Solar plant installers need the female half of a sealed, single-pole, locking DC cable connector, with its crimp contact. It joins module leads, extension cables and string boxes. It comes as a kit and is fitted on site with hand crimping pliers and a wrench. It hangs on its cable for the life of the plant, in sun and rain, from −40 to 85 °C. It is never parted under load, and only a tool may part it.

The mating half is given. Its mouth is Ø9.7 mm and 5 mm deep, and leads into a Ø8.1 mm bore that ends 23 mm in. A Ø4.0 mm pin stands on the axis, and a Ø12 mm sleeve surrounds the bore. Two opposite catch edges stand 16.2 mm apart, 7.2 mm in front of the meeting faces, with room behind them out to 17.8 mm.

This is a cheap product: price decides most orders, but a failed joint can start a fire. The maker moulds plastics and rubber and stamps strip. Its moulds may have side splits and unscrewing cores, but no collapsing cores. Its strip dies cannot close a ring behind a stretch that already bows inward.

| Need | Target or limit |
|---|---|
| Yearly volume | 2,000,000 |
| System voltage | 1500 V DC, 16 kV impulse (IEC 62852) |
| Continuous current | 45 A at 85 °C ambient |
| Cable | 10 mm², class 5; jacket Ø7.0 to 8.8 mm |
| Protection | IP68 mated, IP2X unmated |
| Pull on the lock and on the cable | 80 N |
| Length, ready for the cable | 75 mm at most |
| Largest diameter | 22 mm at most |
| Mass of the kit | 12 g at most |

## Design

**Loads and leak paths**

The 80 N pull runs from the cable jacket through the body to the two catches, so each catch takes 40 N. Before the cable entry is closed, the installer tugs the contact to check that it is home; I take 40 N for that. I also assume that someone will overtighten whatever closes on the cable, and allow 4 N·m.

Water has three ways in: at the mating mouth, along the jacket, and along any thread. Each needs its own squeezed rubber.

**Order along the axis**

The mating bore fixes the nose: Ø8.0 mm and 22.5 mm long, which leaves 0.5 mm before the bore's end. A Ø9.2 step at its root enters the Ø9.7 mouth. Behind the meeting face come a grip, a thread and a cap nut. The contact stops 4 mm behind the nose's tip, behind a Ø4.4 hole that a finger cannot enter.

**Keeping the contact in**

The contact is pushed in from behind and must lock by itself. Six spring barbs fold in a Ø6.5 throat, then open in front of a ledge. The simplest ledge would be moulded into the housing. But the barbs' chamber is Ø7.5, so its core would have to strip through the throat at 1.0/6.5 = 15% stretch, and it cannot leave forwards through the Ø5.6 bore. Collapsing cores are ruled out. The ledge therefore becomes the front face of a separate locking collar, snapped in from behind. The collar's bore also serves as a funnel, from Ø9.5 down to the throat.

The barbs are 301 spring steel, 0.15 mm thick and 3.6 mm long. The throat folds each by 0.39 mm, measured at the tip's corners, a strain of 1.5 × 0.15 × 0.39 / 3.6² = 0.7%. At 3 mm long the same fold would give 1.0%, and the barbs would take a set. Once open they overlap the ledge by 0.32 mm a side, with the contact centred.

**Carrying 45 A to a Ø4 pin**

A slotted copper socket would have to conduct and act as a spring in one metal, and copper loses spring force when it stays hot. I split the jobs. A tinned copper tube, Ø5.4 with a 0.4 mm wall, carries the current, and a silvered beryllium copper band inside it presses on the pin. The tube's section is π × (2.7² − 2.3²) = 6.3 mm². The open neck ahead of the crimp barrel drops to about 3.7 mm², or 12 A/mm² over 3.2 mm.

The band has eleven louvers bowed in to about Ø3.6, so the pin lifts each by about 0.2 mm. As a beam fixed at one end and resting at the other, each presses with about 2.4 N. Only one end is a rolled ring, because the strip dies cannot close a second one behind bowed louvers; the other ends are rounded heels that rest on the tube.

**Closing on jackets from Ø7.0 to 8.8**

One choice is a plain rubber bush squeezed endways by the nut. To fill the gap between a Ø12.2 seat and a Ø7.0 jacket, a Ø9 bore bush must shorten by about a third. That is possible, but the turning nut drags the rubber round, and rubber alone must then hold 80 N.

I put a claw ring between nut and seal. Eight dogs key it to the housing, so it cannot turn. The nut's 16° cone slides on its eight fingers, which close two seal lips on the jacket and grip it with jaws behind the seal. A pull on the cable draws the claw further into the cone.

The nut travels 5.8 mm, which moves the finger ends in by 5.8 × 0.28 = 1.6 mm. The jaws close from Ø9.0 to about Ø6.4. Four saw teeth in the cone drop between the fingers and keep the nut from backing off.

The seal's front spigot is squeezed between housing and collar: a 1.2 mm wall in a 0.95 mm gap, 21%. That closes the thread's leak path wherever the nut stands.

M16 × 1.5 leaves about 0.9 mm of housing between thread root and seal seat. At 4 N·m the thread pulls with roughly 4,000 / (0.2 × 16) = 1,250 N. With the nut on its stop, the 66 mm² of the neck beside the grip carries this at 19 MPa; moist PA6 yields at about 45 at room temperature. On a thick cable the nut jams earlier, and the claw then bears on only about 14 mm² of rim between the notches. At 1,250 / 14 = 89 MPa that would crush the rim, which needs a thicker wall and narrower notches before 4 N·m is tested there.

**The lock and the front seal**

Two arms moulded with the housing carry hooks that measure 17.6 mm over the crests, so each catches 0.7 mm. Release moves them 0.95 mm, with 0.25 mm to spare. An even 1.2 mm leaf would strain 1.5 × 1.2 × 0.95 / 7.5² = 3.0%, and its tip would swing about 1.5 mm and strike the Ø12 sleeve. The arms therefore thin from 1.2 mm at the root to 0.85 at the hook and 0.45 at the tip. That lowers the strain to about 2.4%. The tips have 1.65 mm to the sleeve and swing about 1.2 mm before the hooks let go; at the full 0.95 mm they may touch it, with the hooks already free. Scallops ahead of the hooks take a release fork.

The O-ring, 7.5 × 1.2, sits in a Ø7.8 groove. The gap to the mouth is 0.95 mm, so it is squeezed by about 20% and fills 70% of its groove.

**Materials and tools at two million a year**

Housing, collar, claw ring and nut are injection moulded in flame-retardant PA6. The same nut in brass would alone weigh more than the whole kit may.

The housing's outside is formed by two splits, so the grip's twelve pockets open along their pull. Its bore strips over the collar's snap groove at 0.25/5.4 = 4.6%. The nut needs an unscrewing core round a still tip that forms cone and teeth. The claw ring draws straight, with no undercut.

The seal is compression moulded silicone. Contact, band and barbed sleeve come from progressive dies. Only the O-ring is bought.

**Putting it together**

1. Spring the band into the tube, and close the mouth and dents round it.
2. Crimp the barbed sleeve into its seat and laser-weld its seam.
3. Snap the collar into the housing and stretch the O-ring into its groove.
4. Push in the seal, then the claw ring, and run the nut on until its cone touches.
5. Pack the contact loose beside the body.
6. On site: crimp, push in until it clicks, tug, tighten.

**Check against the brief**

- **Volume:** suited to moulds and progressive dies; price not costed.
- **1500 V, 16 kV:** to be tested. The thinnest nose wall, at its flats, is 0.77 mm, and the mating sleeve covers it.
- **45 A at 85 °C:** to be tested. The louvers work at about 890 MPa against a yield of 950, which is a thin margin. Tolerances and relaxation in the heat must be worked out, and the louvers lengthened if these use it up.
- **Cable:** the crimp on 10 mm² is to be tested. A Ø8.8 jacket fits, since the narrowest rigid passage for the jacket is Ø9.0 and only the soft lips touch it. Ø7.0 is to be tested: a 0.25 mm bite should use about 5.6 of the 5.8 mm of travel. The fingers then strain about 2.8% as flat leaves, more with their curve, and may take a set. The gland is meant to be closed once. The nut needs more travel if tolerances, still to be added up, take the last 0.2 mm.
- **IP68:** to be tested. **IP2X:** met, with live metal 4 mm inside the Ø4.4 hole, which the Ø12 test finger's tip enters by only about 1 mm.
- **80 N on the lock:** to be tested. A pull bends the arms and turns the hooks, which is why their faces are undercut by 15°. Moisture softens polyamide and may use up that reserve. The hooks' turn must be calculated for moist PA6, and the undercut deepened if it falls short.
- **80 N on the cable:** to be tested. If the jaws slip, the barbs' ends press on the ledge with 80 / (6 × 1.35 × 0.15) = 66 MPa and may dent it. Unless the jaws alone hold 80 N, the barbs need broader ends.
- **Tool-only release and −40 to 85 °C:** to be tested.
- **Life in sun and rain:** not shown; the PA6 grade and the seals need weathering tests.
- **Length:** met, 65.8 mm with the nut loose and 60 mm tight, against 75 mm.
- **Diameter:** met, 19 mm over the nut, against 22 mm.
- **Mass:** met, about 9 g against 12 g.

The click is soft, since thin barbs make it, so the tug stays in the fitting instructions. With the nut still loose, that tug also loads the collar's 0.25 mm bead, whose hold is to be tested.

design.py (build123d, millimetres) builds the pieces and their assembly, and ends with product, the parts list, where each made piece names the folder of its shop programs. Its other words: bodies: what moves as one, the first standing still; joins: how the copies of a body hold; joints: a tree, each at 0 in the pose drawn; holds_by: the pair that keeps a setting, or hand, or load; flexible: thin and springy; stops: copies that meet at the end of a range; followers: pushed along until they touch; order: each copy with the way it comes from, and how far; show: about six seconds of the product at work; stands: false if it is held, hung or bolted down; set: formed after fitting; comes_out: pulls right out; beside: lies by the product; bends: pressed aside as the other moves; limbs: a latch, tab or flap that bends as part of its piece; yearly: how many are made in a year; spec: the ratings, loads, sizes and flows of such a product; tools: tool points with their payload.

FILE: design.py
"""Female solar cable connector, 1500 V DC, 10 mm2, as sold: the crimp contact lies beside its insulator."""
from math import cos, pi, radians, sin, tan

from build123d import *


# Each piece lies along X with its cable end toward +X. Profiles are (x, radius).
DRAFT = 1

# Socket contact, x from its mouth; takes the PV pin of 4.0
TUBE_D, STRIP, TUBE_L, CONTACT_L = 5.4, 0.4, 23.8, 32
TUBE_R, TUBE_BORE_R = TUBE_D / 2, TUBE_D / 2 - STRIP
ENTRY_D, RIM_L = 4.15, 0.7
SEAM, TAB_X, TAB_W, TAB_ANGLE, TAB_GAP = 0.1, (3.7, 12.7), 2, 44, 0.25
DENTS, DENT_L, DENT_ANGLE, DENT_DEPTH = 3, 1.6, 20, 0.2
SEAT_X, SEAT_D, SEAT_RAMP, END_PLAY = 16.8, 5.1, 0.25, 0.1
BARREL_X, BARREL_RISE, WING_H, WING_FLARE, WING_R, NECK_H, NECK_R = 27, 0.9, 3.3, 5, 0.5, 0.7, 1.2
SERRATIONS, SERRATION_PITCH, SERRATION_W, SERRATION_DEPTH = 3, 1.3, 0.35, 0.1

# Contact band: a split ring with one flat and one louver to each side. The pin bends each louver by 0.2, with 2.4 N
BAND_L, BAND_T, BAND_RING, BAND_X = 8.2, 0.15, 1, RIM_L
BAND_FREE_D = 4.9  # the ring is sprung from this size into the tube
LOUVERS, LOUVER_W, LOUVER_ROOT, WAIST_X, WAIST_D, WAIST_BEND, HEEL_X = 11, 0.9, 1.4, 4.5, 3.6, 2, 7.7
BAND_CORNER = TUBE_BORE_R - LOUVER_W / 2 / sin(pi / LOUVERS)
BAND_FLAT = BAND_CORNER + LOUVER_W / 2 / tan(pi / LOUVERS)
LOUVER = [(LOUVER_ROOT, BAND_FLAT), (WAIST_X, WAIST_D / 2 + BAND_T), (HEEL_X, TUBE_BORE_R - 0.04), (BAND_L, TUBE_BORE_R - 0.08)]

# Retaining sleeve; the collar's throat folds each barb by 0.4, a strain under 0.7%
SLEEVE_L, SLEEVE_T, SLEEVE_WRAP = 6, 0.15, 359.7
SLEEVE_TURN = -60  # its butt seam lies off the tube's
BARBS, BARB_W, BARB_GAP = 6, 1.35, 0.18
BARB_X, BARB_L, BARB_ANGLE = 1.2, 3.6, 14.5

# Housing, x from its shoulder. PV female: barrel 8.0 x 22.5, step 9.2 x 4.5, O-ring, two latch arms
NOSE_D, NOSE_L, NOSE_FLATS, STEP_D, STEP_L = 8, 22.5, 7.4, 9.2, 4.5
GROOVE_X, GROOVE_D, GROOVE_W, CORD = -2.4, 7.8, 1.7, 1.2  # squeezed 20% in the PV male's mouth of 9.7
MOUTH_D, MOUTH_L, NOTCH_W, NOTCH_SPAN = 4.4, 4, 1.1, 5.5
# The arms thin from root to hook to tip: pressed in, they clear the PV male's sleeve of 12
ARM_Y, ARM_W, ARM_L, ARM_ROOT, ARM_NECK, ARM_TIP, ARM_BLEND = 8.1, 6.4, 10.5, 1.2, 0.85, 0.45, 0.5
HOOK_X, HOOK_H, HOOK_LAND, HOOK_UNDERCUT = -7.5, 0.7, 0.5, 15
SCALLOP_R, SCALLOP_L, LATCH_SWING = 1.2, 1.8, 7.5  # the hooks let go with 0.25 to spare; strain 1.8% to mate, 2.4% to release
GRIP_D, GRIP_L = 18.8, 16.5
GRIP = [(0.15, GRIP_D / 2), (2, 9), (6, 8.1), (10.5, 8.6), (14, 9.3), (GRIP_L - 0.1, 9)]
CHANNEL_W, CHANNEL_L, CHANNEL_FLOOR = 4.6, 10.8, 5.5
POCKETS = [[(1.6, 4.7), (5.3, 4.7), (5.3, 7.4), (1.6, 8.4)], [(6.7, 4.6), (10.7, 5.6), (10.7, 8), (6.7, 7.3)]]
POCKET_FLOOR, POCKET_R, BLEND = 1.8, 1, 0.3
SLOT_X, SLOT_W, SLOT_Y, SLOT_FLOOR_R = 13.9, 2.2, (2.1, 8.7), 7
THREAD_D, PITCH, THREAD_DEPTH = 16, 1.5, 0.93  # M16 x 1.5, flanks 6g
THREAD_END, KEY_H, KEY_W = 26.3, 1.2, 2.4  # notches in the rim keep the claw ring from turning
HOUSING_END = THREAD_END + KEY_H
SEAL_X, SEAL_SEAT_D = 24, 12.2
BORE_D, GUIDES, GUIDE_W, CHAMBER_D = 5.6, 3, 0.6, 7.5  # three lands centre the contact in the drafted bore
CLICK_PLAY = 0.4  # the barbs open in the chamber before the contact meets its stop
STOP_X = MOUTH_L - NOSE_L  # the contact's mouth bears here
LEDGE_X = STOP_X + SEAT_X + BARB_X + BARB_L + CLICK_PLAY  # the barbs bear on the collar here

# Locking collar, x as for the housing: from the barbs' ledge to the seal's seat
COLLAR_WALL, THROAT_D, THROAT_L, COLLAR_PLAY = 0.7, 6.5, 2, 0.05
COLLAR = [(LEDGE_X, 4), (CHANNEL_L, 4.4), (13, 5.2), (SEAL_X, 5.35)]
BEAD_X, BEAD_H, BEAD_LEAD = 22.8, 0.25, 1
NIPPLE_D, NIPPLE_BORE, NIPPLE_L = 10.3, 9.5, 1.8  # stands inside the seal and presses it against the housing
COLLAR_END = SEAL_X + NIPPLE_L

# Cap nut, x from its open end
NUT_D, NUT_L, NUT_BAND, NUT_GAP = 19, 21, 4.1, 5.8
FLUTE_R, SHOULDER_X, TAIL_R, NUT_TAPER = 9, 14.2, 6.5, tan(radians(DRAFT))
RIBS, RIB_W, RIB_TIP, LUGS, LUG_TIP, LUG_R = 12, 2.3, 1.4, 3, 1.9, 7.2
NUT_DEPTH, CONE_D, CONE_END, CABLE_HOLE_D = 12, 14.2, 20.5, 9.4
RATCHETS, RATCHET_H, RATCHET_W = 4, 0.25, 0.6
CONE_SLOPE = (CONE_D - CABLE_HOLE_D) / 2 / (CONE_END - NUT_DEPTH)
NUT_X = GRIP_L + NUT_GAP

# Claw ring, x from the housing's end; the nut's travel closes its jaws from 9.0 to 6.4, for jackets of 7.0 to 8.8
CLAW_D, CLAW_L, CLAW_RING, FINGERS, FINGER_T, FINGER_GAP = 13.8, 9.5, 1.3, 8, 0.7, (1, 1.8)
JAW_X, JAW_D, KNUCKLE_X, FINGER_SWING = 7.9, 9, 9, 14.5
KNUCKLE_R = CONE_D / 2 - (HOUSING_END + KNUCKLE_X - NUT_X - NUT_DEPTH) * CONE_SLOPE  # the loose nut just touches here
CLAW_BORE_R, POCKET_END_R = CLAW_D / 2 - FINGER_T, KNUCKLE_R - FINGER_T + 0.05

# Cable seal, x from its seat; with the jaws on the jacket it fills 75 to 95% of its room
SEAL_BORE, SEAL_RELIEF, SEAL_GRIP = 9, 10.2, 0.25
LIP_D, LIP_X, LIP_W = 8.2, (9.3, 10.6), 1.1
SPIGOT_L = HOUSING_END - SEAL_X
SEAL_L = SPIGOT_L + JAW_X

AXIS_Z, NUT_TURN = NUT_D / 2, 2
CONTACT_AT, CONTACT_YAW, CONTACT_PITCH, CONTACT_ROLL = (-16, -18, TUBE_R), -5, -2.4, -3


def outline(points, plane=Plane.XY):
    """A closed sketch through the points."""
    with BuildSketch(plane) as sketch:
        with BuildLine():
            Polyline(*points, close=True)
        make_face()
    return sketch.sketch


def turned(profile, angle=360, middle=180):
    """A profile revolved about X; middle is counted from +Y toward +Z."""
    with BuildPart() as body:
        revolve(outline(profile).rotate(Axis.X, middle - angle / 2), Axis.X, angle)
    return body.part


def around(shape, count):
    """A circular pattern about X."""
    return [shape.rotate(Axis.X, 360 * i / count) for i in range(count)]


def wall(line, thickness):
    """The profile of a strip that lies inside the line."""
    return line + [(x, r - thickness) for x, r in reversed(line)]


def collar_outside(play=0):
    """The collar's outside with its snap bead, or with play its seat in the housing."""
    *front, (end, r) = COLLAR
    bead = [(BEAD_X - BEAD_LEAD, r - 0.04), (BEAD_X, r + BEAD_H), (BEAD_X + BEAD_H, r - 0.02)]
    return [(x, radius + play) for x, radius in (*front, *bead, (end, r))]


def housing_bore():
    """Contact bore with its guide lands, barb chamber, the collar's seat, and the seal's counterbore."""
    guide, chamber, mouth = BORE_D / 2, CHAMBER_D / 2, SEAL_SEAT_D / 2
    ramp = LEDGE_X - BARB_L - CLICK_PLAY
    with BuildPart() as land:
        with Locations((STOP_X, 0, -guide)):
            Box(NOSE_L, GUIDE_W, 1, align=(Align.MIN, Align.CENTER, Align.MAX))
    with BuildPart() as bore:
        add(turned([(STOP_X, 0), (STOP_X, guide), (LEDGE_X, guide + 0.21), (LEDGE_X, 0)]))
        add(around(land.part, GUIDES), mode=Mode.SUBTRACT)
        add(turned([(ramp - 0.5, 0), (ramp - 0.5, guide - 0.1), (LEDGE_X - 1.2, chamber - 0.02), (LEDGE_X, chamber),
                    *collar_outside(COLLAR_PLAY), (SEAL_X, mouth), (HOUSING_END, mouth + 0.05), (HOUSING_END, 0)]))
    return bore.part


def housing_mouth():
    """The pin's way in, with a lead-in and two notches."""
    with BuildPart() as mouth:
        add(turned([(-NOSE_L, 0), (-NOSE_L, MOUTH_D / 2 + 0.35), (0.6 - NOSE_L, MOUTH_D / 2 + 0.05),
                    (STOP_X, MOUTH_D / 2), (STOP_X, 0)]))
        with BuildSketch(Plane.YZ.offset(-NOSE_L)):
            Rectangle(NOTCH_W, NOTCH_SPAN)
        extrude(amount=MOUTH_L, taper=DRAFT)
    return mouth.part


def keyed_nose():
    """The barrel, with a chamfered tip and two keying flats. It starts at the step, ahead of the O-ring's groove."""
    with BuildPart() as nose:
        with BuildSketch(Plane.YZ.offset(-STEP_L)):
            Circle(NOSE_D / 2)
        extrude(amount=STEP_L - NOSE_L)
        chamfer(nose.edges().sort_by(Axis.X)[0], 0.4)
        Box(2 * NOSE_L, NOSE_FLATS, 2 * NOSE_D, mode=Mode.INTERSECT)
    return nose.part


def latch_arm():
    """A tapered leaf, blended at its root; the hook's face is undercut, so that a pull draws it into its catch."""
    crest = (HOOK_X + HOOK_H * tan(radians(HOOK_UNDERCUT)), ARM_Y + HOOK_H)
    inner, outer = ARM_Y - ARM_ROOT - ARM_BLEND - 0.05, ARM_Y + ARM_BLEND + 0.05
    with BuildPart() as arm:
        with BuildSketch() as side:
            add(outline([(0.6, inner), (0.6, outer), (0.15, outer), (0.15, ARM_Y), (HOOK_X, ARM_Y), crest, (crest[0] - HOOK_LAND, crest[1]),
                         (-ARM_L, ARM_Y), (-ARM_L, ARM_Y - ARM_TIP), (HOOK_X, ARM_Y - ARM_NECK), (0.15, ARM_Y - ARM_ROOT), (0.15, inner)]))
            fillet(side.vertices().group_by(Axis.X)[-2].sort_by(Axis.Y)[1:3], ARM_BLEND)
            fillet(side.vertices().group_by(Axis.X)[0].sort_by(Axis.Y)[-1], BLEND)
        extrude(amount=ARM_W / 2, both=True, taper=DRAFT / 2)
        # Scallops for the release fork
        with BuildSketch(Plane.XZ.offset(-ARM_Y + 0.05)):
            with Locations([((crest[0] - HOOK_LAND - ARM_L) / 2, edge * ARM_W / 2) for edge in (1, -1)]):
                SlotOverall(2 * SCALLOP_L, 2 * SCALLOP_R, rotation=90)
        extrude(amount=-2, taper=-12, mode=Mode.SUBTRACT)
    return arm.part


def thread_groove():
    """One turn of the thread's groove, from x = 0."""
    root, top = THREAD_D / 2 - THREAD_DEPTH, THREAD_D / 2 + 0.05
    foot = PITCH / 10
    half = foot + (top - root) * tan(radians(30))
    with BuildPart() as groove:
        with BuildLine() as path:
            Helix(PITCH, PITCH, root)
        sweep(outline([(root, -foot), (root, foot), (top, half), (top, -half)], Plane.XZ), path.line, is_frenet=True)
    return groove.part.rotate(Axis.Y, 90)


def keys(width, height):
    """Tapered dogs, one under each finger, from x = 0 toward the nose."""
    with BuildPart() as key:
        extrude(outline([(0, -width / 2), (0, width / 2), (-height, width / 2 - 0.1), (-height, 0.1 - width / 2)],
                        Plane.XZ.offset(-SEAL_SEAT_D / 2 + 1)), THREAD_D / 4, dir=(0, 1, 0))
    return around(key.part, FINGERS)


def threaded_neck():
    # The thread runs the whole length; its turns under the nut are drawn plain
    r = THREAD_D / 2
    with BuildPart() as neck:
        add(turned([(GRIP_L - 0.5, 0), (GRIP_L - 0.5, r - 1), (GRIP_L + 0.2, r - 1), (GRIP_L + 0.8, r),
                    (THREAD_END - 0.2, r), (HOUSING_END, r - 1), (HOUSING_END, 0)]))
        groove = thread_groove().rotate(Axis.X, 45)
        for turn in range(round(NUT_GAP / PITCH) + 1):
            add(Pos(GRIP_L - 1.4 + turn * PITCH, 0, 0) * groove, mode=Mode.SUBTRACT)
        with Locations((HOUSING_END, 0, 0)):
            add(keys(KEY_W + 0.2, KEY_H), mode=Mode.SUBTRACT)
    return neck.part


def grip_pockets():
    """Three pockets in each quarter of the grip; they open up and down, the way the mould's splits leave."""
    rim, depth = Plane.XY.offset(-GRIP_D / 2), GRIP_D / 2 - POCKET_FLOOR
    with BuildPart() as slot:
        with BuildSketch(rim):
            with Locations((SLOT_X, sum(SLOT_Y) / 2)):
                SlotOverall(SLOT_Y[1] - SLOT_Y[0], SLOT_W, rotation=90)
        extrude(amount=depth, taper=DRAFT)
        Cylinder(SLOT_FLOOR_R, 2 * GRIP_L, rotation=(0, -90, 0), mode=Mode.SUBTRACT)
    with BuildPart() as pockets:
        for points in POCKETS:
            extrude(outline(points, rim), depth, taper=DRAFT)
        corners = [edge for edge in pockets.edges() if edge.length > depth]
        fillet(corners, POCKET_R)
        fillet(pockets.faces().group_by(Axis.Z, tol_digits=1)[-1].edges(), POCKET_R / 2)
        add(slot.part)
        mirror(about=Plane.XZ)
        mirror(about=Plane.XY)
    return pockets.part


def make_housing():
    nose, step, groove = NOSE_D / 2, STEP_D / 2, GROOVE_D / 2
    front, rear = GROOVE_X - GROOVE_W / 2, GROOVE_X + GROOVE_W / 2
    with BuildPart() as housing:
        # Waisted grip
        with BuildSketch() as section:
            with BuildLine():
                Spline(*GRIP)
                Polyline(GRIP[-1], (GRIP_L, step), (GRIP_L, 0), (0, 0), (0, step), GRIP[0])
            make_face()
            fillet(section.vertices().sort_by(Axis.Y)[-2:], BLEND)
        revolve(axis=Axis.X)
        add(grip_pockets(), mode=Mode.SUBTRACT)
        skin = housing.faces().sort_by(SortBy.AREA)[-1]
        fillet([edge for rim in skin.inner_wires() for edge in rim.edges()], BLEND)
        # Channels for the holding tool
        with BuildSketch(Plane.XY.offset(CHANNEL_FLOOR), Plane.XY.reverse().offset(CHANNEL_FLOOR)):
            Rectangle(2 * CHANNEL_L, CHANNEL_W)
        extrude(amount=GRIP_D / 2, taper=-DRAFT, mode=Mode.SUBTRACT)
        add(keyed_nose())
        # Step with the O-ring's groove
        with BuildSketch() as section:
            add(outline([(-STEP_L - 0.7, 0), (-STEP_L - 0.7, nose - 0.5), (0.1 - STEP_L, step), (front, step), (front, groove),
                         (rear, groove), (rear, step), (-0.2, step), (0.2, step + 0.4), (0.2, 0)]))
            fillet(section.vertices().filter_by_position(Axis.Y, groove - 0.1, groove + 0.1), BLEND)
        revolve(axis=Axis.X)
        add(around(latch_arm(), 2))
        add(threaded_neck())
        add([housing_bore(), housing_mouth()], mode=Mode.SUBTRACT)
    return housing.part


def collar_bore():
    """One funnel without a step, from the cable's room to the throat that folds the barbs."""
    return turned([(LEDGE_X, 0), (LEDGE_X, THROAT_D / 2), (LEDGE_X + THROAT_L, THROAT_D / 2 + 0.04),
                   *((x, r - COLLAR_WALL) for x, r in COLLAR[1:]), (COLLAR_END, NIPPLE_BORE / 2), (COLLAR_END, 0)])


def make_locking_collar():
    """Snaps in just inside the housing's mouth. Its front face is the ledge that keeps the contact in; its rear end backs the seal."""
    with BuildPart() as collar:
        add(turned([(LEDGE_X, 0), *collar_outside(), (SEAL_X, NIPPLE_D / 2 + 0.05), (COLLAR_END, NIPPLE_D / 2), (COLLAR_END, 0)]))
        # A flat across the bead leaves room for the gate's stub
        with Locations((BEAD_X, COLLAR[-1][1] + 0.02, 0)):
            Box(2 * BEAD_LEAD, 1, THROAT_D, align=(Align.CENTER, Align.MIN, Align.CENTER), mode=Mode.SUBTRACT)
        add(collar_bore(), mode=Mode.SUBTRACT)
    return collar.part


def nut_body(line, radius):
    """The nut's plain band and that line behind it, blended at the shoulder and revolved."""
    with BuildPart() as body:
        with BuildSketch() as section:
            add(outline([(0, 0), (0, NUT_D / 2), *line, (line[-1][0], 0)]))
            fillet(section.vertices().filter_by_position(Axis.X, SHOULDER_X, SHOULDER_X + 4), radius)
        revolve(axis=Axis.X)
    return body.part


def nut_rib(tail, tip):
    """A tapered rib that runs from the plain band over the shoulder and down the tail."""
    crown = SHOULDER_X + 0.3
    with BuildPart() as rib:
        add(nut_body([(crown, NUT_D / 2 - crown * NUT_TAPER), *tail], 2.5))
        extrude(outline([(NUT_BAND - 1, -RIB_W / 2), (NUT_L, -tip / 2), (NUT_L, tip / 2), (NUT_BAND - 1, RIB_W / 2)],
                        Plane.XZ.offset(TAIL_R - 1)), NUT_D, dir=(0, -1, 0), mode=Mode.INTERSECT)
        fillet([e for e in rib.edges() if abs(e.center().Z) > BLEND and e.bounding_box().max.Y < 0.5 - TAIL_R], 2 * BLEND)
    return rib.part


def nut_thread():
    r = THREAD_D / 2
    return turned([(0, 0), (0, r + 0.2), (0.3, r), (NUT_DEPTH - 0.9, r), (NUT_DEPTH, CONE_D / 2), (NUT_DEPTH, 0)])


def nut_cone():
    """The cone that closes the claw. Its saw teeth ride over the fingers one way, and catch in their gaps the other."""
    r, length = CONE_D / 2, CONE_END - NUT_DEPTH
    with BuildPart() as tooth:
        extrude(outline([(r + 0.1, -RATCHET_W), (r + 0.1, 0.15), (r - RATCHET_H, 0.15), (r - RATCHET_H, 0)], Plane.YZ.offset(NUT_DEPTH)),
                length + 1, dir=Vector(1, -CONE_SLOPE, 0).normalized())
        Cylinder(CABLE_HOLE_D / 2 + 0.05, 3 * NUT_L, rotation=(0, 90, 0), mode=Mode.SUBTRACT)
    with BuildPart() as cone:
        add(turned([(NUT_DEPTH, 0), (NUT_DEPTH, r), (CONE_END, CABLE_HOLE_D / 2), (CONE_END, 0)]))
        add(around(tooth.part.rotate(Axis.X, 180 / FINGERS), RATCHETS), mode=Mode.SUBTRACT)
    return cone.part


def make_cap_nut():
    hole = CABLE_HOLE_D / 2
    with BuildPart() as nut:
        add(nut_body([(NUT_BAND, NUT_D / 2 - NUT_BAND * NUT_TAPER), (NUT_BAND + 0.3, FLUTE_R), (SHOULDER_X, FLUTE_R - 0.15),
                      (SHOULDER_X + 1.6, 7.2), (NUT_L, TAIL_R)], 1.5))
        fillet(nut.edges().sort_by(Axis.X)[-1], BLEND)
        # Ribs; three of them run on as lugs for the socket wrench
        rib = nut_rib([(SHOULDER_X + 3, 7.55), (NUT_L - 0.6, TAIL_R)], RIB_TIP)
        lug = nut_rib([(SHOULDER_X + 3, 7.9), (NUT_L - 0.1, LUG_R)], LUG_TIP)
        add([(rib if i % (RIBS // LUGS) else lug).rotate(Axis.X, 360 * i / RIBS) for i in range(RIBS)])
        add([nut_thread(), nut_cone()], mode=Mode.SUBTRACT)
        add(turned([(CONE_END, 0), (CONE_END, hole), (NUT_L, hole + 0.2), (NUT_L, 0)]), mode=Mode.SUBTRACT)
    return nut.part


def claw_pocket():
    """The seal's room, up to the jaws."""
    return turned([(-KEY_H, 0), (-KEY_H, CLAW_BORE_R + 0.1), (0, CLAW_BORE_R), (JAW_X, POCKET_END_R), (JAW_X, 0)])


def make_claw_ring():
    """Keyed to the housing, so that the nut slides on it. The fingers close the seal, and their jaws grip the jacket behind it."""
    r, (root, tip) = CLAW_D / 2, FINGER_GAP
    with BuildPart() as gap:
        extrude(outline([(CLAW_RING, -root / 2), (CLAW_L, -tip / 2), (CLAW_L, tip / 2), (CLAW_RING, root / 2)], Plane.XZ), CLAW_D, dir=(0, 1, 0))
        fillet(gap.edges().filter_by(Axis.Y).group_by(Axis.X)[0], 0.4)
    with BuildPart() as claw:
        add(keys(KEY_W, KEY_H - 0.1))
        Cylinder(r, CLAW_L, rotation=(0, 90, 0), mode=Mode.INTERSECT)
        add(turned([(0, 0), (0, r), (KNUCKLE_X, KNUCKLE_R), (CLAW_L, KNUCKLE_R - 0.3),
                    (CLAW_L, JAW_D / 2 + 0.5), (JAW_X, JAW_D / 2), (JAW_X, 0)]))
        add(claw_pocket(), mode=Mode.SUBTRACT)
        add(around(gap.part.rotate(Axis.X, 180 / FINGERS), FINGERS), mode=Mode.SUBTRACT)
    return claw.part


def seal_bore():
    """The cable's way through the seal: a lead-in, two lips, and a relief into which the squeezed rubber swells."""
    r = SEAL_BORE / 2
    lips = [point for x in LIP_X for point in ((x - LIP_W / 2, r), (x - 0.15, LIP_D / 2), (x + 0.15, LIP_D / 2), (x + LIP_W / 2, r))]
    return turned([(0, 0), (0, NIPPLE_D / 2), (NIPPLE_L + 0.2, NIPPLE_D / 2), (NIPPLE_L + 0.5, NIPPLE_BORE / 2),
                   (SPIGOT_L, SEAL_RELIEF / 2), (LIP_X[0] - 2, SEAL_RELIEF / 2), *lips, (SEAL_L, r + 0.2), (SEAL_L, 0)])


def make_cable_seal():
    """The spigot is squeezed by a fifth between housing and collar; the rest lies in the claw, ahead of its jaws."""
    plug = SEAL_SEAT_D / 2
    with BuildPart() as seal:
        add(turned([(0, 0), (0, plug - 0.1), (0.6, plug + SEAL_GRIP), (SPIGOT_L - KEY_H, plug + SEAL_GRIP),
                    (SPIGOT_L, CLAW_BORE_R + 0.1), (SEAL_L, POCKET_END_R + 0.05), (SEAL_L, 0)]))
        add(seal_bore(), mode=Mode.SUBTRACT)
    return seal.part


def make_o_ring():
    with BuildPart() as ring:
        Torus((GROOVE_D + CORD) / 2, CORD / 2)
    return ring.part


def trough(x, rise, wing, r=TUBE_R):
    """The open U of neck and crimp barrel, from the bore out to r, with wings of that height."""
    with BuildSketch(Plane.YZ.offset(x)) as shape:
        with BuildLine():
            tips = []
            for radius in (r, TUBE_BORE_R):
                floor = CenterArc((0, rise), radius, 180 + WING_FLARE, 180 - 2 * WING_FLARE)
                tips.append([PolarLine(floor @ end, wing, 90 + lean) @ 1 for end, lean in ((0, WING_FLARE), (1, -WING_FLARE))])
            for outer, inner in zip(*tips):
                Line(outer, inner)
        make_face()
    return shape.sketch


def open_neck(rise):
    """The ramp from tube to barrel; its edges sweep up into the wings."""
    with BuildPart() as neck:
        loft([trough(TUBE_L, 0, WING_H), trough(BARREL_X, rise, WING_H)], ruled=True)
        with BuildSketch(Plane.XZ) as relief:
            Polygon((TUBE_L, NECK_H), (BARREL_X, rise + NECK_H), (BARREL_X, TUBE_D), (TUBE_L, TUBE_D), align=None)
            fillet(relief.vertices().sort_by_distance((BARREL_X, 0))[0], NECK_R)
        extrude(amount=TUBE_D, both=True, mode=Mode.SUBTRACT)
    return neck.part


def rolled_contact(profile, rise):
    """Tube of that profile with its tabbed seam, open neck, and crimp barrel raised toward the axis."""
    with BuildPart() as barrel:
        extrude(trough(BARREL_X, rise, WING_H), CONTACT_L - BARREL_X, dir=(1, 0, 0))
        fillet([edge for edge in barrel.edges() if edge.length < 1.1 * STRIP], WING_R)
    with BuildPart() as contact:
        add(turned(profile))
        add(contact_seam(), mode=Mode.SUBTRACT)
        add([open_neck(rise), barrel.part])
    return contact.part


def contact_seam():
    """The gap along the top of the tube, which steps round two locating tabs."""
    def sector(x, width, start, end):
        return turned(wall([(x - width / 2, TUBE_R + 0.5), (x + width / 2, TUBE_R + 0.5)], 1.5), end - start, 90 + (start + end) / 2)
    with BuildPart() as seam:
        with Locations((-1, 0, TUBE_R - 0.3)):
            Box(TUBE_L + 2, SEAM, 1.2, align=(Align.MIN, Align.CENTER, Align.CENTER))
        for x in TAB_X:
            add(sector(x, TAB_W + 2 * SEAM, 0, TAB_ANGLE + 6))
            add(sector(x, TAB_W, -10, TAB_ANGLE), mode=Mode.SUBTRACT)
    return seam.part


def make_socket_contact():
    seat_end, dent_x = SEAT_X + SLEEVE_L, BAND_X + BAND_L + END_PLAY
    outside = [(0, ENTRY_D / 2 + STRIP), (RIM_L / 2, TUBE_R - 0.05), (RIM_L, TUBE_R), (SEAT_X - SEAT_RAMP, TUBE_R),
               (SEAT_X, SEAT_D / 2), (seat_end, SEAT_D / 2), (seat_end + SEAT_RAMP, TUBE_R), (TUBE_L, TUBE_R)]
    dent = [(dent_x, TUBE_R - DENT_DEPTH), (dent_x + DENT_L, TUBE_R)]
    with BuildPart() as contact:
        add(rolled_contact(wall(outside, STRIP), BARREL_RISE))
        # Dents behind the band
        add(around(turned(wall(dent, STRIP), DENT_ANGLE, 270), DENTS))
        add(around(turned(wall(dent, -STRIP), DENT_ANGLE, 270), DENTS), mode=Mode.SUBTRACT)
        # Serrations in the crimp barrel
        for i in range(1, SERRATIONS + 1):
            extrude(trough(CONTACT_L - i * SERRATION_PITCH, BARREL_RISE, WING_H / 4, TUBE_BORE_R + SERRATION_DEPTH),
                    SERRATION_W, dir=(1, 0, 0), mode=Mode.SUBTRACT)
    return contact.part


def make_contact_band():
    """Louvers bow in to press on the pin; the sprung ring and their rounded heels bear on the tube."""
    with BuildPart() as louver:
        with BuildSketch() as side:
            add(outline(wall([(BAND_RING, BAND_FLAT), *LOUVER], BAND_T)))
            fillet(side.vertices().filter_by_position(Axis.X, WAIST_X - 0.1, HEEL_X + 0.1), WAIST_BEND)
        extrude(amount=LOUVER_W / 2, both=True)
    with BuildPart() as band:
        with BuildSketch(Plane.YZ) as ring:
            RegularPolygon(BAND_FLAT, LOUVERS, major_radius=False, rotation=90)
            fillet(ring.vertices(), BAND_CORNER)
            offset(amount=-BAND_T, mode=Mode.SUBTRACT)
            with Locations((0, BAND_FLAT)):
                Rectangle(2 * BAND_CORNER * sin(pi / LOUVERS) - BAND_T, 1, mode=Mode.SUBTRACT)
        extrude(amount=BAND_RING)
        add(around(louver.part.rotate(Axis.X, -90), LOUVERS))
    return band.part


def barb(r):
    """A barb that flares from the sleeve's outside at r."""
    tip = (BARB_X + BARB_L * cos(radians(BARB_ANGLE)), r + BARB_L * sin(radians(BARB_ANGLE)))
    with BuildPart() as tab:
        extrude(outline(wall([(BARB_X - 0.3, r), (BARB_X, r), tip], SLEEVE_T)), BARB_W / 2, both=True)
    return tab.part


def barb_window(r):
    with BuildPart() as window:
        with Locations((BARB_X - 0.25, r, 0)):
            Box(BARB_L + 0.25 + BARB_GAP, 1, BARB_W + 2 * BARB_GAP, align=(Align.MIN, Align.CENTER, Align.CENTER))
    return window.part


def make_retaining_sleeve():
    r = SEAT_D / 2 + SLEEVE_T
    with BuildPart() as sleeve:
        add(turned(wall([(0, r), (SLEEVE_L, r)], SLEEVE_T), SLEEVE_WRAP, 270))
        add(around(barb_window(r), BARBS), mode=Mode.SUBTRACT)
        add(around(barb(r - SLEEVE_T / 5), BARBS))
    return sleeve.part


if __name__ == "__main__":
    axis = Pos(0, 0, AXIS_Z)
    beside = Pos(CONTACT_AT) * Rot(Z=CONTACT_YAW) * Rot(Y=CONTACT_PITCH) * Rot(X=CONTACT_ROLL)
    assembly = Compound(children=[
        axis * make_housing(),  # Housing-1
        axis * make_locking_collar(),  # Locking collar-1
        axis * Pos(GROOVE_X, 0, 0) * Rot(Y=90) * make_o_ring(),  # O-ring-1
        axis * Pos(SEAL_X, 0, 0) * make_cable_seal(),  # Cable seal-1
        axis * Pos(HOUSING_END, 0, 0) * make_claw_ring(),  # Claw ring-1
        axis * Pos(NUT_X, 0, 0) * Rot(X=NUT_TURN) * make_cap_nut(),  # Cap nut-1
        beside * make_socket_contact(),  # Socket contact-1
        beside * Pos(BAND_X, 0, 0) * make_contact_band(),  # Contact band-1
        beside * Pos(SEAT_X, 0, 0) * Rot(X=SLEEVE_TURN) * make_retaining_sleeve(),  # Retaining sleeve-1
    ])

HOUSING_THREAD = {"male": True, "d": THREAD_D, "pitch": PITCH, "from": [GRIP_L + 0.8, 0, 0], "to": [THREAD_END, 0, 0]}
NUT_THREAD = {"male": False, "d": THREAD_D, "pitch": PITCH, "from": [0, 0, 0], "to": [NUT_DEPTH - 0.9, 0, 0]}
ALONG = Vector(1, 0, 0).rotate(Axis.Y, CONTACT_PITCH).rotate(Axis.Z, CONTACT_YAW)
TIGHT, OFF = -360 * NUT_GAP / PITCH, 360 * (HOUSING_END + 0.8 - NUT_X) / PITCH

LATCHES = [{"name": name, "of": "Housing-1", "at": [0, side * (ARM_Y - ARM_ROOT / 2), AXIS_Z], "axis": [0, 0, side], "range": [0, LATCH_SWING],
            "box": [[-ARM_L - 1, side * ARM_Y - 1.6, -ARM_W], [-0.3, side * ARM_Y + 1.6, ARM_W]]}
           for name, side in (("near latch", -1), ("far latch", 1))]
ROOT_R, CELL = (CLAW_D - FINGER_T) / 2, CLAW_D / 3  # each finger lies in one outer cell of a 3 x 3 grid
CLAWS = [{"name": f"finger {i + 1}", "of": "Claw ring-1", "at": [HOUSING_END + CLAW_RING, ROOT_R * y, AXIS_Z + ROOT_R * z],
          "axis": [0, z, -y], "range": [0, FINGER_SWING],
          "box": [[x, CELL * (round(y) + half), CELL * (round(z) + half)] for x, half in ((CLAW_RING + 0.3, -0.5), (CLAW_L + 1, 0.5))]}
         for i, (_, y, z) in enumerate(around(Vector(0, 1, 0), FINGERS))]

product = {
    "name": "Female solar cable connector with crimp contact, 1500 V DC, 10 mm2",
    "yearly": 2000000,
    "pieces": {
        "Housing": {"folder": "housing", "material": "PA6 V0", "finish": "black plastic", "threads": [HOUSING_THREAD]},
        "Locking collar": {"folder": "locking_collar", "material": "PA6 V0", "finish": "black plastic"},
        "Cap nut": {"folder": "cap_nut", "material": "PA6 V0", "finish": "black plastic", "threads": [NUT_THREAD]},
        "Claw ring": {"folder": "claw_ring", "material": "PA6 V0", "finish": "black plastic"},
        "Cable seal": {"folder": "cable_seal", "material": "silicone", "finish": "light grey rubber"},
        "O-ring": {"bought": "ORING 7.5x1.2", "material": "rubber EPDM", "finish": "#2c2f30 rubber"},
        "Socket contact": {"folder": "socket_contact", "material": "copper ETP", "finish": "tin", "set": True},  # half-hard strip
        # The band is mill-hardened C17200, which yields at about 950 MPa
        "Contact band": {"folder": "contact_band", "material": "beryllium copper", "finish": "silver", "flexible": True},
        "Retaining sleeve": {"folder": "retaining_sleeve", "material": "stainless spring steel 301", "finish": "stainless steel", "flexible": True, "set": True},
    },
    "bodies": {"housing": ["Housing-1"], "nut": ["Cap nut-1"]},
    "joins": [
        ["Locking collar-1", "Housing-1", "snap"],
        ["Cable seal-1", "Housing-1", "press"],
        ["Claw ring-1", "Cable seal-1", "press"],
        ["Socket contact-1", "Contact band-1", "stake"],  # sprung in, then shut in between three dents and the rolled mouth
        ["Retaining sleeve-1", "Socket contact-1", "crimp"],  # two laser spots across its own seam keep it shut
    ],
    "joints": [{"name": "gland", "type": "screw", "on": "housing", "moves": "nut", "at": [NUT_X, 0, AXIS_Z], "axis": [1, 0, 0],
                "pitch": PITCH, "range": [TIGHT, OFF], "comes_out": True, "holds_by": ["Claw ring-1", "Cap nut-1"]}],  # ratchet
    "stops": [{"joint": "gland", "at": TIGHT, "between": ["Cap nut-1", "Housing-1"]}],
    "bends": [["Cable seal-1", claw["name"]] for claw in CLAWS],  # the fingers squeeze the seal all round onto the cable
    "limbs": LATCHES + CLAWS,
    "followers": [{"joint": claw["name"], "between": [claw["name"], "Cap nut-1"], "toward": -1} for claw in CLAWS],
    "order": [
        {"put": ["Housing-1"]},
        {"put": ["Locking collar-1"], "from": [1, 0, 0], "travel": 30},
        {"put": ["O-ring-1"], "from": [-1, 0, 0], "travel": 25},
        {"put": ["Cable seal-1"], "from": [1, 0, 0], "travel": 10},
        {"put": ["Claw ring-1"], "from": [1, 0, 0], "travel": 12},
        {"put": ["Cap nut-1"], "from": [1, 0, 0], "travel": 20},
        {"group": "contact", "steps": [
            {"put": ["Contact band-1"]},
            {"put": ["Socket contact-1"], "from": list(ALONG), "travel": 12},
            {"put": ["Retaining sleeve-1"], "from": list(-ALONG), "travel": 26}]},
        # Packed loose; the installer crimps it to the cable and pushes it in from behind as far as STOP_X
        {"put": ["@contact"], "from": [0, 0, 1], "travel": 20},
    ],
    "show": [
        {"move": {"gland": -1080}, "seconds": 2.5},
        {"move": {"near latch": LATCH_SWING, "far latch": LATCH_SWING}, "seconds": 1},
        {"move": {"near latch": 0, "far latch": 0}, "seconds": 0.5},
        {"move": {"gland": 0}, "seconds": 2},
    ],
    "stands": False,  # it hangs on its cable
    "beside": ["Socket contact-1", "Contact band-1", "Retaining sleeve-1"],
    "spec": {
        "mates": [["Housing-1", "PV female"], ["Contact band-1", "4 mm solar pin"], ["Socket contact-1", "10 mm2 conductor"],
                  ["Cable seal-1", "7.0 to 8.8 mm jacket"]],
        "swap": {"pull": [1, 0, 0], "grip": "Housing-1", "release": "near latch", "live": False, "tools": True},  # both latches at once
        # The fault current holds for the 10 ms of a string fuse; IP68 holds mated, with the gland tight on its cable
        "volts": 1500, "amps": 45, "hz": 0, "ka": 1.2, "bil_kv": 16, "watts_lost": 0.6, "ip": "IP68", "grams": 9,
        "loads": [{"joint": "gland", "newton_metres": 4},
                  *({"on": "Housing-1", "newtons": 40, "way": [-1, 0, 0], "at": [HOOK_X, side * ARM_Y, AXIS_Z]} for side in (1, -1))],
    },
}
